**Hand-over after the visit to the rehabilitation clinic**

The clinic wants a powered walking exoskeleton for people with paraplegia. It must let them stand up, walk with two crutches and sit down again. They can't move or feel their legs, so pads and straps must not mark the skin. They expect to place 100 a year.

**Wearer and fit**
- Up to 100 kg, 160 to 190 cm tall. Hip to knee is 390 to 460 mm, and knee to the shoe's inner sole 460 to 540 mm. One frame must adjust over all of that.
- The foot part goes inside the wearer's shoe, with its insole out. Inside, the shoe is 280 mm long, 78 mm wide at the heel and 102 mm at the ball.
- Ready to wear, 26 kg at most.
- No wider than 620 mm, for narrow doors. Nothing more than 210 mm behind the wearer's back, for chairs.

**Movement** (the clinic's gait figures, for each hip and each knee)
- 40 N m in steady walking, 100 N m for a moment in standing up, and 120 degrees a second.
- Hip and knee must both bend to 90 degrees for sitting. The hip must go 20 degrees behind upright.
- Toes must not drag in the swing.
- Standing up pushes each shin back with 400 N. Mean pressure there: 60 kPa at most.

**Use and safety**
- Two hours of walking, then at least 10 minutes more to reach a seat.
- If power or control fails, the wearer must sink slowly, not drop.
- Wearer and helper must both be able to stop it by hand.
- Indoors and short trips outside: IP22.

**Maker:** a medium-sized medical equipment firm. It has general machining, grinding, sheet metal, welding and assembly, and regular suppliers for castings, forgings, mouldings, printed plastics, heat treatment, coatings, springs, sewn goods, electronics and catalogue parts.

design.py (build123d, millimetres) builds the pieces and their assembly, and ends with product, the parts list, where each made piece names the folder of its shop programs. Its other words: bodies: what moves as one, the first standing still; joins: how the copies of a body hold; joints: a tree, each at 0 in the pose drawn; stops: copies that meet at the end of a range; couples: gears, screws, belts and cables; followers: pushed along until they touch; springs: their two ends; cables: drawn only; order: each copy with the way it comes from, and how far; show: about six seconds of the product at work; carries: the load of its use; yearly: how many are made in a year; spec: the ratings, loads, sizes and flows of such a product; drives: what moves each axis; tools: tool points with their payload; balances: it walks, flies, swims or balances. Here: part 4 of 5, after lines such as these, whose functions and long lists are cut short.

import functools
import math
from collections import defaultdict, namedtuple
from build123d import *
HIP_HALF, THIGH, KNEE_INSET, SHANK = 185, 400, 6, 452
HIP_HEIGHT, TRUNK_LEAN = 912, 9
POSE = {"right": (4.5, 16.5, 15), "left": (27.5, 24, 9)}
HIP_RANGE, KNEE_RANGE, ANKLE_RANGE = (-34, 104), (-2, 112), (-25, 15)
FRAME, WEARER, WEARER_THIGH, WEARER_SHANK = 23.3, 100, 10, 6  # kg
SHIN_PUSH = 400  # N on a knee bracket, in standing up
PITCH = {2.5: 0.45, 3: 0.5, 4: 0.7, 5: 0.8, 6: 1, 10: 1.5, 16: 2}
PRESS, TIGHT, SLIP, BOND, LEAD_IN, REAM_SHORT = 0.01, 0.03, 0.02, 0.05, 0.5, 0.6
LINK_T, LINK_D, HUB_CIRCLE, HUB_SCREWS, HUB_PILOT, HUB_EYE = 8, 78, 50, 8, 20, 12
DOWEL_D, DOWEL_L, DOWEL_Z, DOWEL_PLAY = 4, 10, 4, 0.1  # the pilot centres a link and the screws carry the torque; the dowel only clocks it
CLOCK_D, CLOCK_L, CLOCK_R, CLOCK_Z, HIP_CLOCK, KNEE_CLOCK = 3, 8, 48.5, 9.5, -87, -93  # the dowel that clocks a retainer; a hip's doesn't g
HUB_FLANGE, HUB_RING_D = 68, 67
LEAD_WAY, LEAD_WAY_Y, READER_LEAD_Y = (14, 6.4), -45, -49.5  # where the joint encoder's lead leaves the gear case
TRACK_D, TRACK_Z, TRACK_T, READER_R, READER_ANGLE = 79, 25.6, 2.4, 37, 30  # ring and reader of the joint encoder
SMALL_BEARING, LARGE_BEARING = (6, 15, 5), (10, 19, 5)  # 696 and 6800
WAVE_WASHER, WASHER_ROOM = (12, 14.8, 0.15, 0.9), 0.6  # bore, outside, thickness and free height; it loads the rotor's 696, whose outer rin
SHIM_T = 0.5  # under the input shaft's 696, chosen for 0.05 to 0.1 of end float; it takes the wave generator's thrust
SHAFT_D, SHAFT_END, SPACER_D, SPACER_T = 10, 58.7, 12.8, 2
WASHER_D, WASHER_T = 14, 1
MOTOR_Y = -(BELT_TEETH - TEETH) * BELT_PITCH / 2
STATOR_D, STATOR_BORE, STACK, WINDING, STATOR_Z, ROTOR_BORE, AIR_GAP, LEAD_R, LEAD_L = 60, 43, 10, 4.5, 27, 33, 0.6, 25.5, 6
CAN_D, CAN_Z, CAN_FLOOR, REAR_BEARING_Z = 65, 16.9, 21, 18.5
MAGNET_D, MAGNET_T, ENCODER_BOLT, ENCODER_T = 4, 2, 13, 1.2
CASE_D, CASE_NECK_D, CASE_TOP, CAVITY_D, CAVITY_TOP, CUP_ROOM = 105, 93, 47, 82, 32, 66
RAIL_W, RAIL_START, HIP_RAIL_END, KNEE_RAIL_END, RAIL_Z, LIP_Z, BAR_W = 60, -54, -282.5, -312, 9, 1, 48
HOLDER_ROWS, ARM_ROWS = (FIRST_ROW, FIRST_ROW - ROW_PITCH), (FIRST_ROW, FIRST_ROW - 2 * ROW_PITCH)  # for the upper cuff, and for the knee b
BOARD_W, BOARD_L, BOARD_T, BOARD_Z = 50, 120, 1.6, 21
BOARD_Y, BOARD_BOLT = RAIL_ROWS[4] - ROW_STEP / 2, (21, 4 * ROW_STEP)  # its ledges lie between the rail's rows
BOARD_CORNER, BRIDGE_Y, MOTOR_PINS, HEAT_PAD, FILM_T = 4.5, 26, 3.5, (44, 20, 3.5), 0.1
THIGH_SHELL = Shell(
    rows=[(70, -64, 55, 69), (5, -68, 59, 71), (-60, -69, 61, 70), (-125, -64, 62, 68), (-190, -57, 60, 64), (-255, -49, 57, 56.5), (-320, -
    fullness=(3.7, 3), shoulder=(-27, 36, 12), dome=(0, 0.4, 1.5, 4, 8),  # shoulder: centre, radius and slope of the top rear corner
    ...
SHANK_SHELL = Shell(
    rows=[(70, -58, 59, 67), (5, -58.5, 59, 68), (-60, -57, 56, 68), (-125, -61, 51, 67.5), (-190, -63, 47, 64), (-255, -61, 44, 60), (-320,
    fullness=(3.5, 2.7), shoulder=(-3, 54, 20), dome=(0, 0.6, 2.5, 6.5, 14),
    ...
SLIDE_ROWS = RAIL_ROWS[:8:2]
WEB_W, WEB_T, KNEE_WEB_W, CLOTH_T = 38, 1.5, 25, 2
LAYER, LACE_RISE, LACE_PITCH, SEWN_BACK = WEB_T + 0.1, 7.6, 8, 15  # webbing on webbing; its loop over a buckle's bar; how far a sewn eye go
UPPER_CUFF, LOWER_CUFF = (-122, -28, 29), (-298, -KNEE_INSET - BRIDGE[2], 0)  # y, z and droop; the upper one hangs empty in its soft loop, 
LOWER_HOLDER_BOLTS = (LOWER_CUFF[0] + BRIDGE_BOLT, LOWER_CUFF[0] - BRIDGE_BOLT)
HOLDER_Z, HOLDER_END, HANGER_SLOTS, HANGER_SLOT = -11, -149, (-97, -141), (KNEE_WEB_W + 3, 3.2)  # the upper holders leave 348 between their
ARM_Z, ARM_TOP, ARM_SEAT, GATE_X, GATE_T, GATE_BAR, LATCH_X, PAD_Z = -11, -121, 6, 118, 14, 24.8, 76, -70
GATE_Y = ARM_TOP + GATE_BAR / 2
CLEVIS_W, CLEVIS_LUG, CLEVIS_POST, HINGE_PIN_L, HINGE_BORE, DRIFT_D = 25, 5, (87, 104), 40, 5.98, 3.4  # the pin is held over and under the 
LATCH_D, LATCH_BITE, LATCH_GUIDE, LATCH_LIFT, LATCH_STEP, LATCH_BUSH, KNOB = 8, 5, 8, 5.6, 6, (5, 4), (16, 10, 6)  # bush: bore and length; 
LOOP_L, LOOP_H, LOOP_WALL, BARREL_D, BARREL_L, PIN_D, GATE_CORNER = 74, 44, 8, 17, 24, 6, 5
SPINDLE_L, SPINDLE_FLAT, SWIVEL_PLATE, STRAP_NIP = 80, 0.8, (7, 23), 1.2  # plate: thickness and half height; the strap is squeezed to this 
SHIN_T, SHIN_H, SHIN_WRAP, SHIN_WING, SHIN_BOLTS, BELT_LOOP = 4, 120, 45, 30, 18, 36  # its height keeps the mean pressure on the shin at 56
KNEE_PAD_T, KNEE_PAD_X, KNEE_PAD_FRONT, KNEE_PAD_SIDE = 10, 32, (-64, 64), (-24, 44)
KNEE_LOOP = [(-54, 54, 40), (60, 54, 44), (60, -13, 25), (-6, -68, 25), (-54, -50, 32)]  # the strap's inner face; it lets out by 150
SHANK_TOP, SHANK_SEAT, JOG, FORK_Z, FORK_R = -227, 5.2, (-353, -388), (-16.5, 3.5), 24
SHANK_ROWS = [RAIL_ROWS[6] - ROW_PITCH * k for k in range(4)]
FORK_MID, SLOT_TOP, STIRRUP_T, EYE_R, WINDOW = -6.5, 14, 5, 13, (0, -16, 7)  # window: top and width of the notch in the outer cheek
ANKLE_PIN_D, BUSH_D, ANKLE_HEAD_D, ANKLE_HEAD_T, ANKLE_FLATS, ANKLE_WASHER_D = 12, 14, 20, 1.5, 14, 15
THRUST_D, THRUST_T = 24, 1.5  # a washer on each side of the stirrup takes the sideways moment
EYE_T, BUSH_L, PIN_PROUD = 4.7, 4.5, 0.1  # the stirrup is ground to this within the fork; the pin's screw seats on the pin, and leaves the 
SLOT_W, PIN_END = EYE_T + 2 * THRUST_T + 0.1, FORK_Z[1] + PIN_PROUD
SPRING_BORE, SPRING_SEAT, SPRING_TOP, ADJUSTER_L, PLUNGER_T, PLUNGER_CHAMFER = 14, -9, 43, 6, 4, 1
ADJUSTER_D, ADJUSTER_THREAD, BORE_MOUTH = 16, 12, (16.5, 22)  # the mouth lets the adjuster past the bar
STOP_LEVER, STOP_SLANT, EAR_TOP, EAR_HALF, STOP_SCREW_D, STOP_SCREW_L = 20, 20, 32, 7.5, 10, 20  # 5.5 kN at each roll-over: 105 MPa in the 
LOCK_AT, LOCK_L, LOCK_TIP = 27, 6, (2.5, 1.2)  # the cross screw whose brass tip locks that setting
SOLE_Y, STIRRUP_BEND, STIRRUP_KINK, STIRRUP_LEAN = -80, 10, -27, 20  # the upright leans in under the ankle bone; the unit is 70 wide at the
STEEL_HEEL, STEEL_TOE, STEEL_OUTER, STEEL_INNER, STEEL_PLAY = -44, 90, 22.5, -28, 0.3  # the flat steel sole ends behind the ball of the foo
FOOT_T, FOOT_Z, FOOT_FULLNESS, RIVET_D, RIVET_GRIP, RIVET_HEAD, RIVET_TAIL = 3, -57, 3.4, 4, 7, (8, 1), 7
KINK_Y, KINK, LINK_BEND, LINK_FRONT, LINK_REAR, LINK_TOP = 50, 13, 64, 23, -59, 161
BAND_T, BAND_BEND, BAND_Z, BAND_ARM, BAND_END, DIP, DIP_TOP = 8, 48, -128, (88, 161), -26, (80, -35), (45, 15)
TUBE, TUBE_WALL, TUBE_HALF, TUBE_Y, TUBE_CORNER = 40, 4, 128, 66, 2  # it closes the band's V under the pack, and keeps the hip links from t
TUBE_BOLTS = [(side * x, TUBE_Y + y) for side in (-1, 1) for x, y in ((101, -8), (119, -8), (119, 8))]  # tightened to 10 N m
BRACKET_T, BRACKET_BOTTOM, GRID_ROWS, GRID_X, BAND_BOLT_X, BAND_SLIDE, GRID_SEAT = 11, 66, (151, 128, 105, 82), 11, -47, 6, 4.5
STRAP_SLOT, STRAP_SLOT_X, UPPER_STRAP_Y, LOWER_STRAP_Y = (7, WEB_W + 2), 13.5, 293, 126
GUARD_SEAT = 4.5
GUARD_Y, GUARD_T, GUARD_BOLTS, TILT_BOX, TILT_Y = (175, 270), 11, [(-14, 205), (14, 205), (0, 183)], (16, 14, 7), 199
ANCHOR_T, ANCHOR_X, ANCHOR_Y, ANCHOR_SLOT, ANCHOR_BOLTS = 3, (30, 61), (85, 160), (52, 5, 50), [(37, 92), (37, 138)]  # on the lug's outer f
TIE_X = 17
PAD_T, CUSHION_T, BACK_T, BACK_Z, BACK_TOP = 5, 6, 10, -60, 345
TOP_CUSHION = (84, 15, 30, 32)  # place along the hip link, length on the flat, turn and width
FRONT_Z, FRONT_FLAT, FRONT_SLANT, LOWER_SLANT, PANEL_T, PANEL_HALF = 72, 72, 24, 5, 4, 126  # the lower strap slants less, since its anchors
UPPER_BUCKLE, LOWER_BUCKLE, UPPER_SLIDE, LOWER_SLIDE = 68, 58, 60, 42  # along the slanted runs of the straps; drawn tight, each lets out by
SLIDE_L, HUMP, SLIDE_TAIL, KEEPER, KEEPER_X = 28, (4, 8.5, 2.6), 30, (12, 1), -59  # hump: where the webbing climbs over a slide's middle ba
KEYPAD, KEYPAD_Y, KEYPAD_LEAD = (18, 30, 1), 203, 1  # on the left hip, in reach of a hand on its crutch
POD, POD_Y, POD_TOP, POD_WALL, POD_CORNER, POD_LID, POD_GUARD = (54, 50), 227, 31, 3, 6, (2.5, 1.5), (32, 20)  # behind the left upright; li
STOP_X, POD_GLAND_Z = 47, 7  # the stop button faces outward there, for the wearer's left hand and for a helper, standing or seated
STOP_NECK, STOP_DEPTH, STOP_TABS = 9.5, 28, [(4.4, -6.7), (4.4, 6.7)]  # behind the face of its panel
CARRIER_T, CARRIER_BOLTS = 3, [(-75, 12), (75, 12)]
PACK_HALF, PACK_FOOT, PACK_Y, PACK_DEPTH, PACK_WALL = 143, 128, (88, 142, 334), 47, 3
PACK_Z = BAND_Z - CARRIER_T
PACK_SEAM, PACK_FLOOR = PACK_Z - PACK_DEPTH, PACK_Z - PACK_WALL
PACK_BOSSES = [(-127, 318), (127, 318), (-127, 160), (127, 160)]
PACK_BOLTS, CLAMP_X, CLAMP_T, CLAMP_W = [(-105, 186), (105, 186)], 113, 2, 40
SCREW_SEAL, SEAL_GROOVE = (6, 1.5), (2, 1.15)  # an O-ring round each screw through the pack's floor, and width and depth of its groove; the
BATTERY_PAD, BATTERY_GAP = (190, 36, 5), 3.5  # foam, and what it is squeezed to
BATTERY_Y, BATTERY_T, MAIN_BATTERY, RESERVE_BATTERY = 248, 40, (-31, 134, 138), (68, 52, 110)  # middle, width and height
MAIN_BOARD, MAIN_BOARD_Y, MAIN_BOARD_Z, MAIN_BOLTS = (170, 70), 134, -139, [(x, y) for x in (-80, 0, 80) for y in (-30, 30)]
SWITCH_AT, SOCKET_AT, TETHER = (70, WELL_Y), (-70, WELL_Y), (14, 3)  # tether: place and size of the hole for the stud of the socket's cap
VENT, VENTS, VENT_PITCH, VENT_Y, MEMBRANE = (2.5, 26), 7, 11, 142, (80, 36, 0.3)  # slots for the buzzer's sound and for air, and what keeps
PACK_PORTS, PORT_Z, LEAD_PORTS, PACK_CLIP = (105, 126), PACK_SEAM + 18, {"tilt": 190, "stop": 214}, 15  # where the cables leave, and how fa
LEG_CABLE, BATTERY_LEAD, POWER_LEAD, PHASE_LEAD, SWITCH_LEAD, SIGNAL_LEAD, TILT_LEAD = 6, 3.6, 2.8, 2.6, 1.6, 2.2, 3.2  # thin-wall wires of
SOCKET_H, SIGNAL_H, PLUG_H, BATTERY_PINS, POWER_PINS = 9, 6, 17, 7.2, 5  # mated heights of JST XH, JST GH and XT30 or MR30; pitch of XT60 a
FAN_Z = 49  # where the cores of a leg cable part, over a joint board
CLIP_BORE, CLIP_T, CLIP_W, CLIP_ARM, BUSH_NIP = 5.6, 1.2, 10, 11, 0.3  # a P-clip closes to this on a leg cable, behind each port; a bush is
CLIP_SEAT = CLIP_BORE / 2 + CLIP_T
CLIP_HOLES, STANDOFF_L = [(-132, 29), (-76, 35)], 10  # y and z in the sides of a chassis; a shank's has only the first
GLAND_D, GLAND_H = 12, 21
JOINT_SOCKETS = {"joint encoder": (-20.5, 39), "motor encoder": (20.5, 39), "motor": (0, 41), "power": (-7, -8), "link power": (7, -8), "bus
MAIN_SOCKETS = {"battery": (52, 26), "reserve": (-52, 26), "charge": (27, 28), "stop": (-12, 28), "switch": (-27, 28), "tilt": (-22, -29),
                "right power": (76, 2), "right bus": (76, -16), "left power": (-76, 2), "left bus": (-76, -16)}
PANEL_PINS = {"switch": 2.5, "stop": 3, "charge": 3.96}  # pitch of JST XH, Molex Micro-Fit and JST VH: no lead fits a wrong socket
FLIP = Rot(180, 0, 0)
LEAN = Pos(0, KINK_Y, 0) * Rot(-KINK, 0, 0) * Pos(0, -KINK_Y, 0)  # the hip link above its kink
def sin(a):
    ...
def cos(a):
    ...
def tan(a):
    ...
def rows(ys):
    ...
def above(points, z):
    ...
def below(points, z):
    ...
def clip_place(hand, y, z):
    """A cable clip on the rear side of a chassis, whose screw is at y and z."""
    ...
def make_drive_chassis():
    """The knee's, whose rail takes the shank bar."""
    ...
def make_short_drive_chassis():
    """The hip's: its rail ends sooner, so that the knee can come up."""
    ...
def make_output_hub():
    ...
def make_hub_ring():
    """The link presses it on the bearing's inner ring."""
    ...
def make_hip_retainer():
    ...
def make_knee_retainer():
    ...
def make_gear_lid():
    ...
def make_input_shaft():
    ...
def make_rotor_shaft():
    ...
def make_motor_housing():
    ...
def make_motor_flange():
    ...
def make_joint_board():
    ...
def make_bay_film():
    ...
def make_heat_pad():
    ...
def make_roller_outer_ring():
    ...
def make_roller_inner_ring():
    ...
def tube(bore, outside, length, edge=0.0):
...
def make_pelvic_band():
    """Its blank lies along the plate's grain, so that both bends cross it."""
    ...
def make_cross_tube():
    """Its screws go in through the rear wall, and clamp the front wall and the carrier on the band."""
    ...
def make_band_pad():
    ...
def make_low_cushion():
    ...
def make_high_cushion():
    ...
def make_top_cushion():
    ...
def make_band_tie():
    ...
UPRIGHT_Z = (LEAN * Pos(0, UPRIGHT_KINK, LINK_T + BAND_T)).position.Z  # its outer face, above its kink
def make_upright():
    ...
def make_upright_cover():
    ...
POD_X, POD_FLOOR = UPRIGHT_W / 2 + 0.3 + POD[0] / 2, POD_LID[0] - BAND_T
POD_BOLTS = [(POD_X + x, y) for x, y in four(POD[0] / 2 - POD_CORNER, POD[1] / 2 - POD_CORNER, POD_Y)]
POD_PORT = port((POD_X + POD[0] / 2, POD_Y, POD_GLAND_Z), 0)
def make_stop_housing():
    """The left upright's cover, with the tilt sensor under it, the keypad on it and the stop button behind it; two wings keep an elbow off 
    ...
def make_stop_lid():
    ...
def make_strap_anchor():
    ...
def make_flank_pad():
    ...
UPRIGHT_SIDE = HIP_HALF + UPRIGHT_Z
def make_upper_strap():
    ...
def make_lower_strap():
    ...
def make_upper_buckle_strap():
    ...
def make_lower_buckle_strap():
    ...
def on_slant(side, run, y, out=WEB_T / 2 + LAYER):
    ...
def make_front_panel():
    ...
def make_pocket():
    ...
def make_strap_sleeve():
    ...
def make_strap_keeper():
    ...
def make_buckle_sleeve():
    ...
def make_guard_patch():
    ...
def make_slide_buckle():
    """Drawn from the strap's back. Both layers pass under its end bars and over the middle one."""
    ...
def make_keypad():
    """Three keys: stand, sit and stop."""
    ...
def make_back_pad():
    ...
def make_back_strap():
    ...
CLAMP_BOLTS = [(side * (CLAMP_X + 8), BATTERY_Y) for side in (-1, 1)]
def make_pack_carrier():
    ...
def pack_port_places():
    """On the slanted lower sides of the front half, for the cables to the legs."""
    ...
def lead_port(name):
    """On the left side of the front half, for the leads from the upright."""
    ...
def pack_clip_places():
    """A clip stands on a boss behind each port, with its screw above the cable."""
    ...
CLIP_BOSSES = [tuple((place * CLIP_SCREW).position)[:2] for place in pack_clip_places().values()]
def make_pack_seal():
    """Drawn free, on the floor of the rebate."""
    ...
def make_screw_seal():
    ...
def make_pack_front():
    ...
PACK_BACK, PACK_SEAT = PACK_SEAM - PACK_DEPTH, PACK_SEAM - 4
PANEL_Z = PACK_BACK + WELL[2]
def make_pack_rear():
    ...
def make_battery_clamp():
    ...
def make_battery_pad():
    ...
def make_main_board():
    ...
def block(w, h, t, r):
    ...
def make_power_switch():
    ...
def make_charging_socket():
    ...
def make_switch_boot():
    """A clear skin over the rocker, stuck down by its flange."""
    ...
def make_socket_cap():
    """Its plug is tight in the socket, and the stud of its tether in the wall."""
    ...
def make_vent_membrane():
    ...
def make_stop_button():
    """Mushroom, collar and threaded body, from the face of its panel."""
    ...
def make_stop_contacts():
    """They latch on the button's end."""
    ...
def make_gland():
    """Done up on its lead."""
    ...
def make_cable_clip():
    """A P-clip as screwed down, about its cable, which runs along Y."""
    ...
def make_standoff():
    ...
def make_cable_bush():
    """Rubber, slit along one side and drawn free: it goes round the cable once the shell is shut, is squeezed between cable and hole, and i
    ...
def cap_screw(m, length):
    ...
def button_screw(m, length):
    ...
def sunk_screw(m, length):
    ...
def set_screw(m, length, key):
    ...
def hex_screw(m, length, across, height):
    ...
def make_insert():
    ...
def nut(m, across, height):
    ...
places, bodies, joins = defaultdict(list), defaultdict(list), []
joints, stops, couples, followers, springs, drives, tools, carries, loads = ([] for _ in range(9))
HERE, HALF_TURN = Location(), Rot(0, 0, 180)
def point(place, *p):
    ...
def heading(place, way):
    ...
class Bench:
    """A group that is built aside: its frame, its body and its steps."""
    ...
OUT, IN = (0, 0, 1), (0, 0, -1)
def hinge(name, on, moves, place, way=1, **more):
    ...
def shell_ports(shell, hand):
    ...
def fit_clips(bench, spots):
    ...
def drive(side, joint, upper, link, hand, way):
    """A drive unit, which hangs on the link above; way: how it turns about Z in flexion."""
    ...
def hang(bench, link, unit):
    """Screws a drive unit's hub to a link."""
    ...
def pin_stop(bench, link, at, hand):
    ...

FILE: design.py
def cuff(thigh, holder, place):
    """On all buckles one end of the webbing is sewn in; the other is laced through and sets the length."""
    clasp = thigh.put("Buckle", place * cuff_strap()[1], travel=15)
    strap = thigh.thread("Cuff strap", place, tie=holder, sew=clasp)  # threaded under its bridge or through its loop
    thigh.thread("Cuff pad", place, sew=strap)
    thigh.thread("Cuff sleeve", place, sew=strap)


def knee_bracket(shank, side, hand):
    shank.put("Arm packer", way=IN)
    arm, latch = shank.put(f"{side.capitalize()} knee arm", way=IN), f"{side} latch"
    shank.put("Cap screw M5x20", below(rows(ARM_ROWS), ARM_Z + ARM_SEAT))
    turned = Pos(0, GATE_Y, PAD_Z) * (HERE if hand > 0 else HALF_TURN)
    front = shank.sub("gate", turned, f"{side} gate")
    gate = front.put("Knee gate")
    pivot, foot = (upright_at((hand * x, z), y) for (x, z), y in ((HINGE_AT, LUG_TOP - HINGE_PIN_L), (LATCH_AT, ARM_TOP)))
    bush = front.put("Latch bush", turned.inverse() * foot * Pos(Z=GATE_BAR - LATCH_BUSH[1]), travel=20, press=gate)
    swivel = front.put("Pad swivel", way=(-1, 0, 0), travel=40)
    front.put("Spindle nut", [Pos(GATE_X, 0, BARREL_L / 2), Pos(GATE_X, 0, -BARREL_L / 2) * FLIP], (1, 0, 0), 30)
    front.put("Spindle", Pos(GATE_X, 0, SPINDLE_FLAT - LOOP_L / 2) * FLIP, travel=90)
    shank.mount(front, IN, 40)
    shank.put("Hinge pin", pivot, travel=50, press=arm)
    spring = shank.put("Latch spring", foot * Pos(Z=LATCH_GUIDE), heading(foot, IN), 60, body=front.body)
    pin = shank.put("Latch pin", foot, heading(foot, IN), 65, body=latch)
    knob = shank.put("Latch knob", foot * Pos(Z=GATE_BAR), travel=20, body=latch)
    lock = shank.frame * foot
    hinge(front.body, shank.body, front.body, shank.frame * pivot, -hand, range=[0, GATE_SWING], holds_by=[pin, arm], after={latch: LATCH_LIFT})
    joints.append({"name": latch, "type": "slide", "on": front.body, "moves": latch, "at": point(lock), "axis": heading(lock, OUT), "range": [0, LATCH_LIFT]})
    stops.extend([*({"joint": front.body, "at": end, "between": [gate, arm]} for end in (0, GATE_SWING)), {"joint": latch, "at": 0, "between": [knob, gate]}, {"joint": latch, "at": LATCH_LIFT, "between": [pin, bush]}])
    springs.append({"copy": spring, "from": [front.body, point(lock, 0, 0, GATE_BAR - LATCH_BUSH[1])], "to": [latch, point(lock, 0, 0, LATCH_GUIDE)]})
    loads.append({"on": swivel, "newtons": SHIN_PUSH, "way": heading(front.frame, (1, 0, 0)), "at": point(front.frame, KNEE_PAD_FACE, 0, 0)})
    tools.append({"on": gate, "at": point(front.frame, KNEE_PAD_X, 0, 0), "payload_kg": WEARER_SHANK})
    return front

def ankle(shank, side, hand):
    name, Side, foot, plunger_body = f"{side} ankle", side.capitalize(), f"{side} foot", f"{side} plunger"
    lower, lift = shank.sub("bar", ANKLE), POSE[side][2]
    bar = lower.put(f"{Side} shank bar")
    sole = lower.sub("foot", Rot(0, 0, hand * lift), foot)
    stirrup_copy = sole.put(f"{Side} stirrup")
    sole.put("Ankle bush", Pos(Z=FORK_MID - BUSH_L / 2), press=stirrup_copy)
    plate = sole.put(f"{Side} footplate", way=(0, 1, 0), travel=120)
    for spot in rivet_places(SOLE_Y + RIVET_GRIP, hand):
        joins.append([sole.put("Rivet", spot, travel=20, stake=stirrup_copy), plate, "stake"])
    lower.mount(sole, (0, -1, 0), 50)
    lower.put("Thrust washer", [Pos(Z=FORK_MID + SLOT_W / 2 - THRUST_T), Pos(Z=FORK_MID - SLOT_W / 2)], (-hand, 0, 0), 60)
    lower.put("Ankle pin", way=IN, travel=25)
    lower.put("Ankle washer", Pos(Z=PIN_END))
    lower.put("Button screw M5x8", Pos(Z=PIN_END + WASHER_T))
    bore, stop = ankle_lines(hand)
    plunger = lower.put("Plunger", bore * Pos(Z=SPRING_SEAT), travel=60, body=plunger_body)
    spring = lower.put("Ankle spring", bore * Pos(Z=SPRING_SEAT + PLUNGER_T), travel=55)
    adjuster = lower.put("Spring adjuster", bore * Pos(Z=SPRING_TOP), travel=15)
    screw = lower.put("Stop screw", stop * Pos(Z=STOP_TIP + STOP_SCREW_L), travel=40)
    lower.put("Lock screw", Pos(*flat_of(stop * Pos(Z=LOCK_AT)), FORK_MID + STOP_SCREW_D / 2), travel=15)
    shank.mount(lower, IN, 40)
    shank.put("Cap screw M5x10", below(rows(SHANK_ROWS[::2]), LIP_Z + SHANK_SEAT))
    bore = lower.frame * bore
    hinge(name, shank.body, foot, lower.frame, hand, range=[a - lift for a in ANKLE_RANGE], holds_by="load", after={f"{side} hip": 30, f"{side} knee": 45})  # the wearer's weight moves it; the toes can go down only with the leg off the floor
    joints.append({"name": plunger_body, "type": "slide", "on": shank.body, "moves": plunger_body, "at": point(bore), "axis": heading(bore, OUT), "range": [0, PLUNGER_LIFT]})
    followers.append({"joint": plunger_body, "between": [plunger, stirrup_copy], "toward": -1})
    stops.extend([{"joint": name, "at": ANKLE_RANGE[1] - lift, "between": [stirrup_copy, screw]}, {"joint": plunger_body, "at": 0, "between": [plunger, bar]},
                  {"joint": plunger_body, "at": PLUNGER_LIFT, "between": [plunger, adjuster]}])
    springs.append({"copy": spring, "from": [shank.body, point(bore, 0, 0, SPRING_TOP - ADJUSTER_L)], "to": [plunger_body, point(bore, 0, 0, SPRING_SEAT + PLUNGER_T)]})
    loads.append({"joint": name, "newton_metres": round(9.81 * (WEARER + FRAME) * STEEL_TOE / 1000)})  # wearer and frame roll over the end of the steel sole
    carries.append({"on": [plate], "newtons": round(9.81 * WEARER / 2)})  # through the plate, onto the sole of the shoe that it lies in
    return plate


def leg(side, hand, hip):
    """Thigh, shank and foot; gives the benches of the thigh and of the shank."""
    Side, turned = side.capitalize(), HERE if hand > 0 else HALF_TURN
    thigh = drive(side, "hip", "pelvis", hip, hand, hand)
    shank = drive(side, "knee", thigh.body, thigh.frame * KNEE, hand, -hand)
    ankle(shank, side, hand)
    gate = knee_bracket(shank, side, hand)
    slide = thigh.sub("slide", KNEE)
    pin_stop(slide, slide.put(f"{Side} thigh slide"), KNEE_STOP_AT, hand)
    thigh.mount(slide, IN, 40)
    thigh.put("Cap screw M5x16", below(rows(SLIDE_ROWS[::2]), 0))
    upper = thigh.put("Upper cuff holder", way=IN)
    thigh.put("Cap screw M5x20", below(rows(HOLDER_ROWS), HOLDER_Z + ARM_SEAT))
    lower = thigh.put("Lower cuff holder", cuff_place(*LOWER_CUFF), IN)
    thigh.put("Countersunk screw M5x16", below([(0, y) for y in LOWER_HOLDER_BOLTS], LOWER_CUFF[1]))
    hang(thigh, KNEE, shank)
    cuff(thigh, thigh.thread("Cuff loop", linked=upper), cuff_place(*UPPER_CUFF) * turned)
    cuff(thigh, lower, cuff_place(*LOWER_CUFF) * turned)
    shin = Bench("", gate.body, gate.frame * Pos(X=KNEE_PAD_X))
    shin.steps = thigh.steps
    shell = shin.put("Shin shell", way=(-1, 0, 0), travel=25)
    strap = shin.thread("Knee strap", sew=shin.put("Knee buckle", knee_strap()[1], travel=15))
    shin.put("Countersunk screw M4x12", shin_bolts(KNEE_LOOP[1][0] - SHIN_T), travel=20)
    shin.thread(f"{Side} knee pad", glue=shell)
    shin.thread("Knee keeper", Pos(X=KNEE_LOOP[0][0] - WEB_T / 2) * Rot(0, -90, 0) * Rot(0, 0, 90), sew=strap)
    tools.append({"on": lower, "at": point(thigh.frame, 0, (UPPER_CUFF[0] + LOWER_CUFF[0]) / 2, -90), "payload_kg": WEARER_THIGH})
    return thigh, shank


def side_frame(hand):
    return Rot(0, -90 * hand, 0) * Pos(Z=HIP_HALF)


def fit_gland(bench, place, wall):
    bench.put("Cable gland", place, travel=20)
    bench.put("Gland nut", place * Pos(Z=-wall) * FLIP, travel=6)


def stop_station(upright):
    pod, panel = upright.sub("stop", Pos(Z=UPRIGHT_Z)), Pos(STOP_X, POD_Y, POD_TOP)
    housing = pod.put("Stop housing")
    pod.put("Insert", below(POD_BOLTS, POD_FLOOR), press=housing)
    pod.put("Keypad", Pos(0, KEYPAD_Y, GUARD_T), glue=housing)
    fit_gland(pod, POD_PORT, POD_WALL)
    pod.put("Stop button", panel)
    pod.put("Stop button nut", panel * Pos(Z=-POD_WALL) * FLIP)
    pod.put("Stop contacts", panel, IN)
    pod.put("Stop lid", way=IN)
    pod.put("Countersunk screw M3x8", below(POD_BOLTS, -BAND_T))
    return pod


def pelvis_side(trunk, side, hand):
    """Hip link, upright and bracket, screwed to one arm of the band."""
    frame, across = side_frame(hand), lambda spots: [(hand * x, y) for x, y in spots]
    link = trunk.sub(f"{side} link", frame)
    hip_link = link.put(f"{side.capitalize()} hip link")
    pin_stop(link, hip_link, HIP_STOP_AT, hand)
    trunk.mount(link, heading(frame, IN), 60)
    post_bench = trunk.sub(f"{side} upright", frame)
    upright = post_bench.put("Upright")
    if hand > 0:
        post_bench.put("Upright cover", Pos(Z=UPRIGHT_Z))
    else:
        post_bench.put("Tilt sensor", Pos(0, TILT_Y, UPRIGHT_Z), glue=upright)
        post_bench.mount(stop_station(post_bench), OUT, 40)
    post_bench.put("Cap screw M4x14", above(GUARD_BOLTS, UPRIGHT_Z + GUARD_T - GUARD_SEAT))
    trunk.mount(post_bench, heading(frame * LEAN, OUT), 40)
    face = frame * LEAN * Pos(Z=LINK_T + BAND_T)
    trunk.put(f"{side.capitalize()} hip bracket", face, travel=40)
    trunk.put("Cap screw M6x20", [face * p for p in above(across(UPRIGHT_BOLTS + BAND_BOLTS), GRID_SEAT)], travel=40)
    flipped = lambda z, t: frame * LEAN * (Pos(Z=z) if hand > 0 else Pos(Z=z + t) * Rot(0, 180, 0))
    trunk.put("Strap anchor", flipped(LINK_T, ANCHOR_T), heading(face, OUT), 40)
    trunk.put("Button screw M4x8", [frame * LEAN * p for p in above(across(ANCHOR_BOLTS), LINK_T + ANCHOR_T)], travel=40)
    trunk.put("Flank pad", flipped(-PAD_T, PAD_T), heading(face, IN), 20, glue=hip_link)


def waist_pack(trunk):
    carrier = trunk.put("Pack carrier", way=IN)
    trunk.put("Button screw M5x8", below(CARRIER_BOLTS, PACK_Z))
    trunk.put("Cross tube", way=IN)
    trunk.put("Cap screw M6x14", below(TUBE_BOLTS, PACK_Z - TUBE_WALL))
    inner = trunk.sub("pack front")
    front = inner.put("Pack front")
    mounts = [(x, MAIN_BOARD_Y + y) for x, y in MAIN_BOLTS]
    inner.put("Insert", below(PACK_BOSSES, PACK_SEAM) + below(mounts, MAIN_BOARD_Z) + below(CLIP_BOSSES, PORT_Z + CLIP_SEAT), press=front)
    inner.put("Screw seal", above(PACK_BOLTS + CLAMP_BOLTS, PACK_Z - SEAL_GROOVE[1] + SCREW_SEAL[1] / 2), travel=20)
    for name in LEAD_PORTS:
        fit_gland(inner, lead_port(name), PACK_WALL + BOND)
    trunk.mount(inner, IN)
    trunk.put("Button screw M3x6", below(PACK_BOLTS, PACK_FLOOR))
    trunk.put("Main board", MAIN_BOARD_AT)
    trunk.put("Button screw M3x6", below(mounts, MAIN_BOARD_Z - BOARD_T))
    fit_clips(trunk, list(pack_clip_places().values()))
    trunk.put("Main battery", Pos(MAIN_BATTERY[0], BATTERY_Y, PACK_FLOOR) * FLIP)
    trunk.put("Reserve battery", Pos(RESERVE_BATTERY[0], BATTERY_Y, PACK_FLOOR) * FLIP)
    bridge = trunk.sub("clamp", Pos(Y=BATTERY_Y))
    bridge.put("Battery pad", Pos(Z=PACK_FLOOR - BATTERY_T - BATTERY_GAP), glue=bridge.put("Battery clamp"))
    trunk.mount(bridge, IN)
    trunk.put("Button screw M3x8", below(CLAMP_BOLTS, PACK_FLOOR - CLAMP_T))
    outer = trunk.sub("pack rear")
    rear = outer.put("Pack rear")
    outer.put("Power switch", below([SWITCH_AT], PANEL_Z), press=rear)  # its own catches hold it
    outer.put("Switch boot", below([SWITCH_AT], PANEL_Z), glue=rear)
    jack = outer.put("Charging socket", below([SOCKET_AT], PANEL_Z))
    outer.put("Socket nut", Pos(*SOCKET_AT, PANEL_Z + PACK_WALL))
    outer.put("Socket cap", below([SOCKET_AT], PANEL_Z), press=jack)
    outer.put("Vent membrane", Pos(0, VENT_Y, PACK_BACK + PACK_WALL), glue=rear)
    outer.put("Pack seal", glue=rear)
    trunk.mount(outer, IN)
    trunk.put("Cap screw M3x8", below(PACK_BOSSES, PACK_SEAT))
    for spot in pack_port_places().values():
        trunk.put("Cable bush", spot, travel=20, snap=front)
    return carrier


def harness(trunk, band, carrier):
    """Pads and straps. The straps end in sewn eyes round the bars of uprights and anchors."""
    pad = trunk.thread("Band pad", glue=band)
    face = Pos(Z=BAND_Z + BAND_T + PAD_T)
    for piece in ("Low cushion", "High cushion"):
        trunk.thread(piece, [face, face * Pos(Z=CUSHION_T) * Rot(0, 180, 0)], sew=pad)
    x, y = leaning(TOP_CUSHION[0], LINK_T - BAND_BEND)  # on the axis of the band's bend
    trunk.put("Top cushion", [face * Pos(side * x, y) * Rot(0, 0, 90 - side * (90 - KINK)) for side in (1, -1)], travel=15, sew=pad)
    trunk.thread("Band tie", [face * Pos(x, (DIP[1] + DIP_TOP[1]) / 2) for x in (-TIE_X, TIE_X)], sew=pad)
    trunk.thread("Back strap", Pos(Y=UPPER_STRAP_Y))
    trunk.thread("Back pad", glue=carrier)
    straps = []
    for k, (name, y, run, slide) in enumerate((("Upper", UPPER_STRAP_Y, UPPER_BUCKLE, UPPER_SLIDE), ("Lower", LOWER_STRAP_Y, LOWER_BUCKLE, LOWER_SLIDE))):
        clasp, glide = trunk.put("Buckle", on_slant(-1, run, y), travel=15), trunk.put("Slide buckle", on_slant(1, slide, y, -WEB_T / 2), travel=15)
        trunk.thread(f"{name} buckle strap", Pos(Y=y), sew=clasp)
        straps.append(trunk.thread(f"{name} strap", Pos(Y=y), tie=[clasp, glide]))  # laced round their bars
        trunk.thread("Buckle sleeve", on_slant(-1, run + LACE_PITCH / 2, y) * Rot(0, 0, 90), sew=clasp)  # sewn shut round the buckle
        trunk.thread("Strap keeper", Pos(KEEPER_X, y, FRONT_Z) * Rot(0, 0, 90), sew=straps[k])
        trunk.thread("Strap sleeve", Pos(0, y, FRONT_Z + WEB_T / 2 + LAYER), sew=straps[k])
        trunk.thread("Guard patch", on_slant(1, slide + 12, y, -WEB_T / 2 - CLOTH_T) if k else on_slant(1, slide + 42, y), sew=straps[k])
    trunk.thread("Pocket", sew=trunk.thread("Front panel", sew=straps))


TRUNK = Pos(Z=HIP_HEIGHT) * Rot(90 + TRUNK_LEAN, 0, 0)
MAIN_BOARD_AT = Pos(0, MAIN_BOARD_Y, MAIN_BOARD_Z) * Rot(0, 180, 0)
HANDS = {"right": 1, "left": -1}
trunk = Bench("pelvis", "pelvis", TRUNK)
band_copy = trunk.put("Pelvic band")
for side, hand in HANDS.items():
    pelvis_side(trunk, side, hand)
carrier_copy = waist_pack(trunk)
legs = {side: leg(side, hand, TRUNK * side_frame(hand)) for side, hand in HANDS.items()}
for side, hand in HANDS.items():
    hang(trunk, side_frame(hand), legs[side][0])
harness(trunk, band_copy, carrier_copy)


# ================================================================ cables

cables = []
HIP_LOOPS = {  # corners between pack and thigh: forward, up and outward, from the hip; each is 20 to 30 longer than full flexion takes
    "right": [[(-228, 100, 14), (-180, 162, 40)], [(-232, 104, 6), (-202, 66, 44)]],
    "left": [[(-214, 56, 66), (-160, 64, 106)], [(-202, 24, 44), (-158, 6, 88)]]}
KNEE_LOOPS = {"right": [(-220, -360, 60), (-100, -404, 28)], "left": [(-92, -380, 50), (-162, -396, 34)]}  # in the thigh's frame
KNEE_SPARE = [(-41, -160, 40), (-43, -270, 38), (-36, -312, 40), (20, -312, 40), (20, -276, 44)]  # what the longest thigh takes lies in the shank's shell, and is drawn out with the cover off and the clip slack


def run(bench, *points):
    return [(bench.body, Vector(point(bench.frame, *p))) for p in points]


def through_port(bench, place, before, after):
    """Corners on the axis of a port, so far from its face, with a straight run through the bush between them."""
    return [(bench.body, Vector(point(bench.frame * place, 0, 0, z))) for z in (before, *sorted((-2.5, 8), reverse=before > after), after)]


def through_clip(bench, place):
    """The straight run through a clip on a chassis, down the leg."""
    x, y, z = place.position
    return run(bench, (x, y + CLIP_W / 2, z), (x, y - CLIP_W / 2, z))


def cable(d, corners, finish="black rubber", widest=5):
    """Straight between its corners, and as round at each as there is room for, to so many diameters."""
    legs = [b - a for (_, a), (_, b) in zip(corners, corners[1:])]
    ways = [v.normalized() for v in legs]
    turns = [0, *(u.get_angle(v) for u, v in zip(ways, ways[1:])), 0]
    room = [v.length / (tan(a / 2) + tan(b / 2) + 1e-6) for v, a, b in zip(legs, turns, turns[1:])]
    spots = [(*corners[0], ways[0])]
    for k, (body, p) in enumerate(corners[1:-1]):
        u, turn, r = ways[k], turns[k + 1], min(room[k], room[k + 1], widest * d)
        if r * tan(turn / 2) < 1.5:
            spots.append((body, p, u))
            continue
        start, inward, steps = p - u * (r * tan(turn / 2)), u.cross(ways[k + 1]).cross(u).normalized(), math.ceil(turn / 32)
        spots += [(body, start + u * (r * sin(a)) + inward * (r - r * cos(a)), u * cos(a) + inward * sin(a)) for a in (turn * i / steps for i in range(steps + 1))]
    spots.append((*corners[-1], ways[-1]))
    spots = [s for s, after in zip(spots, spots[1:]) if (after[1] - s[1]).length > 1] + spots[-1:]
    cables.append({"d": d, "finish": finish, "through": [[body, [round(c, 2) for c in p], [round(c, 4) for c in w]] for body, p, w in spots]})


def on_joint_board(name, up, dx=0):
    x, y = JOINT_SOCKETS[name]
    return x + dx, BOARD_Y + y, BOARD_Z + BOARD_T + up


def on_main_board(name, up=SOCKET_H):
    return tuple((MAIN_BOARD_AT * Pos(*MAIN_SOCKETS[name], BOARD_T + up)).position)


def drop(bench, d, finish, end, *before):
    """A lead that comes along its corners, level over its plug, and down into it."""
    cable(d, run(bench, *before, (*end[:2], before[-1][2]), end), finish)


def wire_unit(unit):
    for (x, y), colour in zip(MOTOR_LEADS, ("red", "yellow", "blue")):
        top, end = STATOR_Z + STACK + WINDING + LEAD_L, on_joint_board("motor", PLUG_H, MOTOR_PINS * round(x / MOTOR_LEADS[2][0]))
        drop(unit, PHASE_LEAD, f"{colour} plastic", end, (x, MOTOR_Y + y, top), (x, MOTOR_Y + y, top + 8), (end[0], -160, top + 8))
    low = CAN_Z - ENCODER_T - 0.5
    drop(unit, SIGNAL_LEAD, "grey plastic", on_joint_board("motor encoder", SIGNAL_H), (0, MOTOR_Y - 8, low), (0, -152.5, low), (2, -152.5, 37), (18, -153, 37))
    drop(unit, SIGNAL_LEAD, "white plastic", on_joint_board("joint encoder", SIGNAL_H), (0, -READER_R - 3.2, CAVITY_TOP - 1.5), (0, READER_LEAD_Y, CAVITY_TOP - 1.5), (0, READER_LEAD_Y, 44), (-35, -58, 44), (-35, -152, 44))


def fan_out(unit, split, power, bus=None):
    """Where a cable's sleeve ends, its cores go on to their plugs."""
    x, y, z = split
    for way, colour in ((-1, "black"), (1, "red")):
        end = on_joint_board(power, PLUG_H, way * POWER_PINS / 2)
        drop(unit, POWER_LEAD, f"{colour} plastic", end, (x + way * POWER_LEAD / 2, y, z))
    if bus:
        drop(unit, SIGNAL_LEAD, "grey plastic", on_joint_board(bus, SIGNAL_H), (x, y, z - POWER_LEAD))


def wire_leg(side, hand, thigh, shank):
    """Power and bus from the pack to the thigh's board, and one cable on to the shank's; each is clamped behind both of its ports."""
    side_of = lambda *points: [(hand * x, y, z) for x, y, z in points]
    hip = Bench("", "pelvis", TRUNK * side_frame(hand))
    low, high, knee = shell_ports(THIGH_SHELL, hand)
    lower_clip, upper_clip = (clip_place(hand, *hole) for hole in CLIP_HOLES)
    feed, bus = (on_joint_board(name, 0)[:2] for name in ("power", "bus"))
    split, shank_split = (feed[0], feed[1] + 20, FAN_Z), (feed[0], feed[1] - 24, FAN_Z)
    inside = {"power": run(thigh, *side_of((-55, 4, 47), (-41, -52, 46))) + through_clip(thigh, upper_clip) + run(thigh, *side_of((-41, -96, 46), (-41, -150, 49)), (feed[0], feed[1] + 38, FAN_Z), split),
              "bus": run(thigh, *side_of((-56, 2, 35), (-46, -50, 36), (-46, -90, 36), (-41, -116, 40))) + through_clip(thigh, lower_clip)
              + run(thigh, *side_of((-41, -152, 40), (-38, -186, 39), (-34, bus[1] + 6, 47)), (*bus, 47), on_joint_board("bus", SIGNAL_H))}
    for name, y, entry, loop in zip(inside, PACK_PORTS[::-1], (high, low), HIP_LOOPS[side]):
        outlet = pack_port_places()[-hand, y]
        cable(LEG_CABLE, through_port(trunk, outlet, -PACK_CLIP - CLIP_W, 42) + run(hip, *side_of(*loop)) + through_port(thigh, entry, 46, -16.5) + inside[name], widest=12)
        sleeve_end, onward = ((outlet * Pos(Z=-PACK_CLIP - CLIP_W - k)).position for k in (0, 6))
        x, y, z = on_main_board(f"{side} {name}", PLUG_H if name == "power" else SIGNAL_H)
        if name == "bus":
            drop(trunk, SIGNAL_LEAD, "grey plastic", (x, y, z), tuple(sleeve_end))
            continue
        for way, colour in ((-1, "black"), (1, "red")):
            aside, pin = Vector(0, way * POWER_LEAD / 2, 0), y + way * POWER_PINS / 2
            drop(trunk, POWER_LEAD, f"{colour} plastic", (x, pin, z), tuple(sleeve_end + aside), tuple(onward + aside), (x - hand * 16, pin, z - 22))
    sleeve_end, onward = ((knee * Pos(Z=-k)).position for k in (30, 41))
    cable(LEG_CABLE, through_port(thigh, knee, -30, 50) + run(thigh, *side_of(*KNEE_LOOPS[side])) + through_port(shank, shell_ports(SHANK_SHELL, hand)[0], 32, -18.3)
          + through_clip(shank, lower_clip) + run(shank, *side_of(*KNEE_SPARE), (feed[0], shank_split[1] - 14, FAN_Z), shank_split), widest=12)
    for way, colour in ((-1, "black"), (1, "red")):
        end, aside = on_joint_board("link power", PLUG_H, way * POWER_PINS / 2), Vector(0, -hand * way * POWER_LEAD / 2, 0)
        drop(thigh, POWER_LEAD, f"{colour} plastic", end, tuple(sleeve_end + aside), tuple(onward + aside), (end[0], end[1] - 15, FAN_Z))
    drop(thigh, SIGNAL_LEAD, "grey plastic", on_joint_board("link bus", SIGNAL_H), *(tuple(p - (0, 0, 1.5)) for p in (sleeve_end, onward)))
    fan_out(thigh, split, "power")
    fan_out(shank, shank_split, "power", "bus")
    wire_unit(thigh)
    wire_unit(shank)


def wire_pack():
    top = PACK_FLOOR - BATTERY_T
    for name in ("battery", "reserve"):
        middle, y, z = on_main_board(name)
        for way, colour in ((-1, "red"), (1, "black")):
            x = middle + way * math.copysign(BATTERY_PINS / 2, middle)
            cable(BATTERY_LEAD, run(trunk, (x, BATTERY_Y - 28, top), (x, BATTERY_Y - 28, top - 20), (x, y, top - 20), (x, y, z)), f"{colour} plastic")
    for name, (x, y), depth, apart in (("switch", SWITCH_AT, 17, 7), ("charge", SOCKET_AT, 13, 3.6)):
        end, z = on_main_board(name), PANEL_Z + depth
        for way, colour in ((1, "red"), (-1, "black")):
            lug, pin = x + way * apart / 2, end[0] + way * PANEL_PINS[name] / 2
            cable(SWITCH_LEAD, run(trunk, (lug, y, z), (lug, y, top - 7), (pin, end[1], top - 7), (pin, *end[1:])), f"{colour} plastic")
    side, pod = UPRIGHT_SIDE + 2.5, Bench("", "pelvis", TRUNK * side_frame(-1) * Pos(Z=UPRIGHT_Z))
    inlet = lambda name: run(trunk, *(tuple((lead_port(name) * Pos(Z=z)).position) for z in (GLAND_H + 14, GLAND_H, -8, -24)))
    end = on_main_board("tilt", SIGNAL_H)
    cable(TILT_LEAD, run(trunk, (side, TILT_Y - 5, -TILT_BOX[0] / 2), (side, TILT_Y - 5, -90)) + inlet("tilt") + run(trunk, (100, 168, top - 16), (*end[:2], top - 16), end))
    end, outlet = on_main_board("stop"), [tuple((POD_PORT * Pos(Z=z)).position) for z in (-8, GLAND_H, GLAND_H + 12)]
    cable(TILT_LEAD, run(pod, *outlet) + inlet("stop") + run(trunk, (104, 182, PORT_Z), (60, 182, PORT_Z - 8), (*end[:2], PORT_Z - 8), end))
    for (x, y), colour in zip(STOP_TABS, ("red", "black")):
        (x0, y0, z0), tab = outlet[0], (STOP_X + x, POD_Y + y, POD_TOP - STOP_DEPTH - 3)
        cable(SWITCH_LEAD, run(pod, (x0, y0 + y / 8, z0), (x0 - 4, y0 + y / 8, z0), (tab[0] + 7, *tab[1:]), tab), f"{colour} plastic")
    top, face = KEYPAD_Y + KEYPAD[1] / 2, UPRIGHT_SIDE + GUARD_T + KEYPAD[2] / 2 + 0.1
    cable(KEYPAD_LEAD, run(trunk, (face, top, 0), (face, top + 5, 0), (UPRIGHT_SIDE + 1.5, top + 5, 0), (UPRIGHT_SIDE + 1.5, TILT_Y + TILT_BOX[1] / 2, 0)))


for side, hand in HANDS.items():
    wire_leg(side, hand, *legs[side])
wire_pack()


def copies(piece, shape):
    return [place * shape for place in places[piece]]


if __name__ == "__main__":
    assembly = Compound(children=[
        *copies("Drive chassis", make_drive_chassis()),  # Drive chassis
        *copies("Short drive chassis", make_short_drive_chassis()),  # Short drive chassis
        *copies("Output hub", make_output_hub()),  # Output hub
        *copies("Hub ring", make_hub_ring()),  # Hub ring
        *copies("Hip retainer", make_hip_retainer()),  # Hip retainer
        *copies("Knee retainer", make_knee_retainer()),  # Knee retainer
        *copies("Gear lid", make_gear_lid()),  # Gear lid
        *copies("Input shaft", make_input_shaft()),  # Input shaft
        *copies("Rotor shaft", make_rotor_shaft()),  # Rotor shaft
        *copies("Motor housing", make_motor_housing()),  # Motor housing
        *copies("Motor flange", make_motor_flange()),  # Motor flange
        *copies("Joint board", make_joint_board()),  # Joint board
        *copies("Heat pad", make_heat_pad()),  # Heat pad
        *copies("Bay film", make_bay_film()),  # Bay film

        *copies("Right thigh cover", make_right_thigh_cover()),  # Right thigh cover
        *copies("Right thigh tray", make_right_thigh_tray()),  # Right thigh tray
        *copies("Right shank cover", make_right_shank_cover()),  # Right shank cover
        *copies("Right shank tray", make_right_shank_tray()),  # Right shank tray
        *copies("Left thigh cover", make_left_thigh_cover()),  # Left thigh cover
        *copies("Left thigh tray", make_left_thigh_tray()),  # Left thigh tray
        *copies("Left shank cover", make_left_shank_cover()),  # Left shank cover
        *copies("Left shank tray", make_left_shank_tray()),  # Left shank tray
        *copies("Thigh inset", make_thigh_inset()),  # Thigh inset
        *copies("Shank inset", make_shank_inset()),  # Shank inset
        *copies("Right thigh slide", make_right_thigh_slide()),  # Right thigh slide
        *copies("Left thigh slide", make_left_thigh_slide()),  # Left thigh slide
        *copies("Right knee arm", make_right_knee_arm()),  # Right knee arm
        *copies("Left knee arm", make_left_knee_arm()),  # Left knee arm
        *copies("Arm packer", make_arm_packer()),  # Arm packer
        *copies("Right shank bar", make_right_shank_bar()),  # Right shank bar
        *copies("Left shank bar", make_left_shank_bar()),  # Left shank bar
        *copies("Right hip link", make_right_hip_link()),  # Right hip link
        *copies("Left hip link", make_left_hip_link()),  # Left hip link
        *copies("Right hip bracket", make_right_hip_bracket()),  # Right hip bracket
        *copies("Left hip bracket", make_left_hip_bracket()),  # Left hip bracket
        *copies("Upper cuff holder", make_upper_cuff_holder()),  # Upper cuff holder
        *copies("Lower cuff holder", make_lower_cuff_holder()),  # Lower cuff holder
        *copies("Cuff loop", make_cuff_loop()),  # Cuff loop
        *copies("Cuff strap", make_cuff_strap()),  # Cuff strap
        *copies("Cuff pad", make_cuff_pad()),  # Cuff pad
        *copies("Cuff sleeve", make_cuff_sleeve()),  # Cuff sleeve
        *copies("Knee gate", make_knee_gate()),  # Knee gate
        *copies("Latch pin", make_latch_pin()),  # Latch pin
        *copies("Latch spring", make_latch_spring()),  # Latch spring
        *copies("Pad swivel", make_pad_swivel()),  # Pad swivel
        *copies("Shin shell", make_shin_shell()),  # Shin shell
        *copies("Knee strap", make_knee_strap()),  # Knee strap
        *copies("Knee keeper", make_knee_keeper()),  # Knee keeper
        *copies("Right knee pad", make_right_knee_pad()),  # Right knee pad
        *copies("Left knee pad", make_left_knee_pad()),  # Left knee pad
        *copies("Ankle pin", make_ankle_pin()),  # Ankle pin
        *copies("Plunger", make_plunger()),  # Plunger
        *copies("Ankle spring", make_ankle_spring()),  # Ankle spring
        *copies("Right stirrup", make_right_stirrup()),  # Right stirrup
        *copies("Left stirrup", make_left_stirrup()),  # Left stirrup
        *copies("Right footplate", make_right_footplate()),  # Right footplate
        *copies("Left footplate", make_left_footplate()),  # Left footplate
        *copies("Pelvic band", make_pelvic_band()),  # Pelvic band
        *copies("Cross tube", make_cross_tube()),  # Cross tube
        *copies("Upright", make_upright()),  # Upright
        *copies("Upright cover", make_upright_cover()),  # Upright cover
        *copies("Stop housing", make_stop_housing()),  # Stop housing
        *copies("Stop lid", make_stop_lid()),  # Stop lid
        *copies("Strap anchor", make_strap_anchor()),  # Strap anchor
        *copies("Band pad", make_band_pad()),  # Band pad
        *copies("Flank pad", make_flank_pad()),  # Flank pad
        *copies("Low cushion", make_low_cushion()),  # Low cushion
        *copies("High cushion", make_high_cushion()),  # High cushion
        *copies("Top cushion", make_top_cushion()),  # Top cushion
        *copies("Band tie", make_band_tie()),  # Band tie
        *copies("Back pad", make_back_pad()),  # Back pad
        *copies("Back strap", make_back_strap()),  # Back strap
        *copies("Upper strap", make_upper_strap()),  # Upper strap
        *copies("Lower strap", make_lower_strap()),  # Lower strap
        *copies("Upper buckle strap", make_upper_buckle_strap()),  # Upper buckle strap
        *copies("Lower buckle strap", make_lower_buckle_strap()),  # Lower buckle strap
        *copies("Front panel", make_front_panel()),  # Front panel
        *copies("Pocket", make_pocket()),  # Pocket
        *copies("Strap sleeve", make_strap_sleeve()),  # Strap sleeve
        *copies("Strap keeper", make_strap_keeper()),  # Strap keeper
        *copies("Buckle sleeve", make_buckle_sleeve()),  # Buckle sleeve
        *copies("Guard patch", make_guard_patch()),  # Guard patch
        *copies("Pack carrier", make_pack_carrier()),  # Pack carrier
        *copies("Pack front", make_pack_front()),  # Pack front
        *copies("Pack rear", make_pack_rear()),  # Pack rear
        *copies("Battery clamp", make_battery_clamp()),  # Battery clamp
        *copies("Battery pad", make_battery_pad()),  # Battery pad
        *copies("Main board", make_main_board()),  # Main board
        *copies("Roller bearing outer ring", make_roller_outer_ring()),  # Roller bearing outer ring
        *copies("Roller bearing inner ring", make_roller_inner_ring()),  # Roller bearing inner ring
        *copies("Circular spline", make_circular_spline()),  # Circular spline
        *copies("Flexspline", make_flexspline()),  # Flexspline
        *copies("Wave generator", make_wave_generator()),  # Wave generator
        *copies("Stator", make_stator()),  # Stator
        *copies("Rotor", make_rotor()),  # Rotor
        *copies("Small bearing inner ring", ball_bearing_rings(*SMALL_BEARING)[0]),  # Small bearing inner ring
        *copies("Small bearing outer ring", ball_bearing_rings(*SMALL_BEARING)[1]),  # Small bearing outer ring
        *copies("Large bearing inner ring", ball_bearing_rings(*LARGE_BEARING)[0]),  # Large bearing inner ring
        *copies("Large bearing outer ring", ball_bearing_rings(*LARGE_BEARING)[1]),  # Large bearing outer ring
        *copies("Pulley", make_pulley()),  # Pulley
        *copies("Motor pulley", make_motor_pulley()),  # Motor pulley
        *copies("Belt", make_belt()),  # Belt
        *copies("Key", make_key()),  # Key
        *copies("Spacer ring", tube(SHAFT_D + 0.05, SPACER_D, SPACER_T)),  # Spacer ring
        *copies("Pulley washer", tube(4.3, WASHER_D, WASHER_T)),  # Pulley washer
        *copies("Wave washer", make_wave_washer()),  # Wave washer
        *copies("Shim ring", tube(*WAVE_WASHER[:2], SHIM_T)),  # Shim ring
        *copies("O-ring", make_o_ring()),  # O-ring
        *copies("Joint encoder track", tube(HUB_FLANGE + BOND, TRACK_D, TRACK_T)),  # Joint encoder track
        *copies("Joint encoder reader", make_joint_reader()),  # Joint encoder reader
        *copies("Motor encoder", make_motor_encoder()),  # Motor encoder
        *copies("Encoder magnet", tube(0, MAGNET_D, MAGNET_T, 0.15)),  # Encoder magnet
        *copies("Hub dowel", tube(0, DOWEL_D, DOWEL_L, 0.3)),  # Hub dowel
        *copies("Retainer dowel", tube(0, CLOCK_D, CLOCK_L, 0.3)),  # Retainer dowel
        *copies("Stop pin", make_stop_pin()),  # Stop pin
        *copies("Insert", make_insert()),  # Insert
        *copies("Cable bush", make_cable_bush()),  # Cable bush
        *copies("Cable clip", make_cable_clip()),  # Cable clip
        *copies("Standoff", make_standoff()),  # Standoff
        *copies("Cable gland", make_gland()),  # Cable gland
        *copies("Gland nut", nut(GLAND_D, 17, 5)),  # Gland nut
        *copies("Pack seal", make_pack_seal()),  # Pack seal
        *copies("Screw seal", make_screw_seal()),  # Screw seal
        *copies("Vent membrane", make_vent_membrane()),  # Vent membrane
        *copies("Switch boot", make_switch_boot()),  # Switch boot
        *copies("Socket cap", make_socket_cap()),  # Socket cap
        *copies("Lead seal", make_lead_seal()),  # Lead seal
        *copies("Buckle", buckle(WEB_W)),  # Buckle
        *copies("Knee buckle", buckle(KNEE_WEB_W)),  # Knee buckle
        *copies("Slide buckle", make_slide_buckle()),  # Slide buckle
        *copies("Hinge pin", tube(0, PIN_D, HINGE_PIN_L, 0.5)),  # Hinge pin
        *copies("Latch bush", tube(LATCH_BUSH[0], LATCH_D + PRESS, LATCH_BUSH[1])),  # Latch bush
        *copies("Latch knob", make_latch_knob()),  # Latch knob
        *copies("Spindle", hex_screw(6, SPINDLE_L, 10, 4)),  # Spindle
        *copies("Spindle nut", nut(6, 10, 5.2)),  # Spindle nut
        *copies("Ankle bush", tube(ANKLE_PIN_D + SLIP, BUSH_D + SLIP, BUSH_L)),  # Ankle bush
        *copies("Thrust washer", tube(ANKLE_PIN_D + 0.25, THRUST_D, THRUST_T)),  # Thrust washer
        *copies("Ankle washer", tube(5.3, ANKLE_WASHER_D, WASHER_T)),  # Ankle washer
        *copies("Stop screw", set_screw(STOP_SCREW_D, STOP_SCREW_L, 5)),  # Stop screw
        *copies("Lock screw", make_lock_screw()),  # Lock screw
        *copies("Spring adjuster", set_screw(ADJUSTER_D, ADJUSTER_L, 8)),  # Spring adjuster
        *copies("Rivet", make_rivet()),  # Rivet
        *copies("Main battery", block(*MAIN_BATTERY[1:], BATTERY_T, 2)),  # Main battery
        *copies("Reserve battery", block(*RESERVE_BATTERY[1:], BATTERY_T, 2)),  # Reserve battery
        *copies("Tilt sensor", block(*TILT_BOX, 0.8)),  # Tilt sensor
        *copies("Keypad", make_keypad()),  # Keypad
        *copies("Power switch", make_power_switch()),  # Power switch
        *copies("Charging socket", make_charging_socket()),  # Charging socket
        *copies("Socket nut", nut(8, 11, 2)),  # Socket nut
        *copies("Stop button", make_stop_button()),  # Stop button
        *copies("Stop contacts", make_stop_contacts()),  # Stop contacts
        *copies("Stop button nut", nut(16, 19, 4)),  # Stop button nut
        *copies("Cap screw M3x8", cap_screw(3, 8)),  # Cap screw M3x8
        *copies("Cap screw M4x14", cap_screw(4, 14)),  # Cap screw M4x14
        *copies("Cap screw M4x20", cap_screw(4, 20)),  # Cap screw M4x20
        *copies("Cap screw M5x10", cap_screw(5, 10)),  # Cap screw M5x10
        *copies("Cap screw M5x12", cap_screw(5, 12)),  # Cap screw M5x12
        *copies("Cap screw M5x16", cap_screw(5, 16)),  # Cap screw M5x16
        *copies("Cap screw M5x20", cap_screw(5, 20)),  # Cap screw M5x20
        *copies("Cap screw M6x14", cap_screw(6, 14)),  # Cap screw M6x14
        *copies("Cap screw M6x20", cap_screw(6, 20)),  # Cap screw M6x20
        *copies("Button screw M2.5x4", button_screw(2.5, 4)),  # Button screw M2.5x4
        *copies("Button screw M2.5x5", button_screw(2.5, 5)),  # Button screw M2.5x5
        *copies("Button screw M3x6", button_screw(3, 6)),  # Button screw M3x6
        *copies("Button screw M3x8", button_screw(3, 8)),  # Button screw M3x8
        *copies("Button screw M4x8", button_screw(4, 8)),  # Button screw M4x8
        *copies("Button screw M5x8", button_screw(5, 8)),  # Button screw M5x8
        *copies("Countersunk screw M3x8", sunk_screw(3, 8)),  # Countersunk screw M3x8
        *copies("Countersunk screw M3x10", sunk_screw(3, 10)),  # Countersunk screw M3x10
        *copies("Countersunk screw M4x12", sunk_screw(4, 12)),  # Countersunk screw M4x12
        *copies("Countersunk screw M5x16", sunk_screw(5, 16)),  # Countersunk screw M5x16
    ])


# ================================================================ product

AL7075, ANODISED = "aluminium 7075-T6", "black anodised"
SHELL, PADDING, WEBBING, CLOTH = "#26282c plastic", "#191b20 fabric", "#101113 fabric", "#171a21 fabric"
ROLLER = "crossed roller bearing 60 x 90 x 13, split outer ring, sealed, 24.3 kN static"
REDUCER = "strain wave reducer, short cup component set 25, 160 to 1, 47 N m, 123 N m peak"
MOTOR = "frameless torque motor 60 x 10, bore 33, 24 V, 0.5 N m, 1.4 N m peak, 4000 rpm"
JOINT_ENCODER = "magnetic encoder ring and reader 79, bore 68, absolute 18 bit, 5 V"
STOP_BUTTON = "emergency stop button 16 mm, 30 mm head, twist release, 1 NC, 30 V 3 A, IP65"


def made(name, material, finish, **more):
    return {name: {"folder": name.lower().replace(" ", "_"), "material": material, "finish": finish, **more}}


def bought(name, material, finish, grams, **more):
    return {"bought": name, "material": material, "finish": finish, "grams": grams, **more}


def screw(name):
    return {"bought": name, "finish": "blackened steel"}


def thread(m, start, end, male=True, pitch=None):
    return {"male": male, "d": m, "pitch": pitch or PITCH[m], "from": [0, 0, start], "to": [0, 0, end]}


def posture(right, left, seconds):
    """Flexion of hip and knee, and lift of the toes, for each leg."""
    move = {f"{side} {joint}": angle - drawn for side, angles in (("right", right), ("left", left)) for joint, angle, drawn in zip(("hip", "knee", "ankle"), angles, POSE[side])}
    return {"move": move, "seconds": seconds}


STANCE, PUSH_OFF, SWING, HEEL_STRIKE, SEATED = (10, 4, 3), (-12, 12, 10), (34, 58, 0), (32, 4, -10), (90, 88, 0)

product = {
    "name": "Powered walking exoskeleton",
    "yearly": 100,
    "pieces": {
        **made("Drive chassis", AL7075, ANODISED),
        **made("Short drive chassis", AL7075, ANODISED),
        **made("Output hub", "alloy steel 42CrMo4", "blackened steel"),
        **made("Hub ring", AL7075, ANODISED),
        **made("Hip retainer", "alloy steel 42CrMo4", "blackened steel"),
        **made("Knee retainer", "alloy steel 42CrMo4", "blackened steel"),
        **made("Gear lid", AL7075, ANODISED),
        **made("Input shaft", "alloy steel 42CrMo4", "steel"),
        **made("Rotor shaft", "stainless steel 303", "stainless steel"),
        **made("Motor housing", AL7075, ANODISED),
        **made("Motor flange", AL7075, ANODISED),
        **made("Joint board", "FR4", "green"),
        **made("Heat pad", "silicone", "grey rubber"),
        **made("Bay film", "PET", "black plastic"),
        **made("Right thigh cover", "PC-ABS", SHELL),
        **made("Right thigh tray", "PC-ABS", SHELL),
        **made("Right shank cover", "PC-ABS", SHELL),
        **made("Right shank tray", "PC-ABS", SHELL),
        **made("Left thigh cover", "PC-ABS", SHELL),
        **made("Left thigh tray", "PC-ABS", SHELL),
        **made("Left shank cover", "PC-ABS", SHELL),
        **made("Left shank tray", "PC-ABS", SHELL),
        **made("Thigh inset", "ABS", "white plastic"),
        **made("Shank inset", "ABS", "white plastic"),
        **made("Right thigh slide", AL7075, ANODISED),
        **made("Left thigh slide", AL7075, ANODISED),
        **made("Right knee arm", AL7075, ANODISED),
        **made("Left knee arm", AL7075, ANODISED),
        **made("Arm packer", AL7075, ANODISED),
        **made("Right shank bar", AL7075, ANODISED),
        **made("Left shank bar", AL7075, ANODISED),
        **made("Right hip link", AL7075, ANODISED),
        **made("Left hip link", AL7075, ANODISED),
        **made("Right hip bracket", AL7075, ANODISED),
        **made("Left hip bracket", AL7075, ANODISED),
        **made("Upper cuff holder", AL7075, ANODISED),
        **made("Lower cuff holder", AL7075, ANODISED),
        **made("Cuff loop", "fabric", WEBBING),
        **made("Cuff strap", "fabric", WEBBING),
        **made("Cuff pad", "foam", PADDING),
        **made("Cuff sleeve", "fabric", CLOTH),
        **made("Knee gate", AL7075, ANODISED),
        **made("Latch pin", "stainless steel 303", "stainless steel"),
        **made("Latch spring", "spring steel", "steel"),
        **made("Pad swivel", AL7075, ANODISED),
        **made("Shin shell", "PA12", "black plastic"),
        **made("Knee strap", "fabric", WEBBING),
        **made("Knee keeper", "fabric", CLOTH),
        **made("Right knee pad", "foam", PADDING),
        **made("Left knee pad", "foam", PADDING),
        **made("Ankle pin", "stainless steel 303", "stainless steel"),
        **made("Plunger", "stainless steel 420", "stainless steel"),
        **made("Ankle spring", "spring steel", "steel"),
        **made("Right stirrup", "alloy steel 42CrMo4", "nickel"),
        **made("Left stirrup", "alloy steel 42CrMo4", "nickel"),
        **made("Right footplate", "PA12", "#d5d9e0 plastic"),
        **made("Left footplate", "PA12", "#d5d9e0 plastic"),
        **made("Pelvic band", "aluminium 6061-T6", ANODISED),
        **made("Cross tube", "aluminium 6063-T6", ANODISED),
        **made("Upright", AL7075, ANODISED),
        **made("Upright cover", "PA12", "black plastic"),
        **made("Stop housing", "PA12", "black plastic"),
        **made("Stop lid", "PA12", "black plastic"),
        **made("Strap anchor", "stainless steel 304", "blackened steel"),
        **made("Band pad", "foam", PADDING),
        **made("Flank pad", "foam", PADDING),
        **made("Low cushion", "foam", PADDING),
        **made("High cushion", "foam", PADDING),
        **made("Top cushion", "foam", PADDING),
        **made("Band tie", "fabric", WEBBING),
        **made("Back pad", "foam", PADDING),
        **made("Back strap", "fabric", WEBBING),
        **made("Upper strap", "fabric", WEBBING),
        **made("Lower strap", "fabric", WEBBING),
        **made("Upper buckle strap", "fabric", WEBBING),
        **made("Lower buckle strap", "fabric", WEBBING),
        **made("Front panel", "foam", PADDING),
        **made("Pocket", "fabric", CLOTH),
        **made("Strap sleeve", "fabric", CLOTH),
        **made("Strap keeper", "fabric", CLOTH),
        **made("Buckle sleeve", "fabric", CLOTH),
        **made("Guard patch", "fabric", CLOTH),
        **made("Pack carrier", AL7075, ANODISED),
        **made("Pack front", "PC-ABS", SHELL),
        **made("Pack rear", "PC-ABS", SHELL),
        **made("Battery clamp", "aluminium 5052-H32", "aluminium"),
        **made("Battery pad", "foam", "dark grey rubber"),
        **made("Main board", "FR4", "green"),
        "Roller bearing outer ring": bought(ROLLER, "bearing steel", "steel", 173),
        "Roller bearing inner ring": bought(ROLLER, "bearing steel", "steel", 127),
        "Circular spline": bought(REDUCER, "steel", "steel", 115),
        "Flexspline": bought(REDUCER, "steel", "steel", 50),
        "Wave generator": bought(REDUCER, "steel", "steel", 75),
        "Stator": bought(MOTOR, "laminated silicon steel and copper", "copper", 140),
        "Rotor": bought(MOTOR, "steel ring with neodymium magnets", "nickel", 54),
        "Small bearing inner ring": {"bought": "BEARING 696"},
        "Small bearing outer ring": {"bought": "BEARING 696"},
        "Large bearing inner ring": {"bought": "BEARING 6800"},
        "Large bearing outer ring": {"bought": "BEARING 6800"},
        "Pulley": bought("timing pulley HTD 3M, 30 teeth, 9 mm belt, bore 10 with keyway", "aluminium", "aluminium", 14),
        "Motor pulley": bought("timing pulley HTD 3M, 30 teeth, 9 mm belt, one flange, bore 10 with keyway", "aluminium", "aluminium", 13),
        "Belt": bought("timing belt round-tooth 3 mm, 9 wide, endless, 300 long, 100 teeth", "rubber", "black rubber", 5.9, flexible=True),
        "Key": bought("parallel key DIN6885 A 3 x 3 x 6, steel C45", "steel", "steel", 0.4),
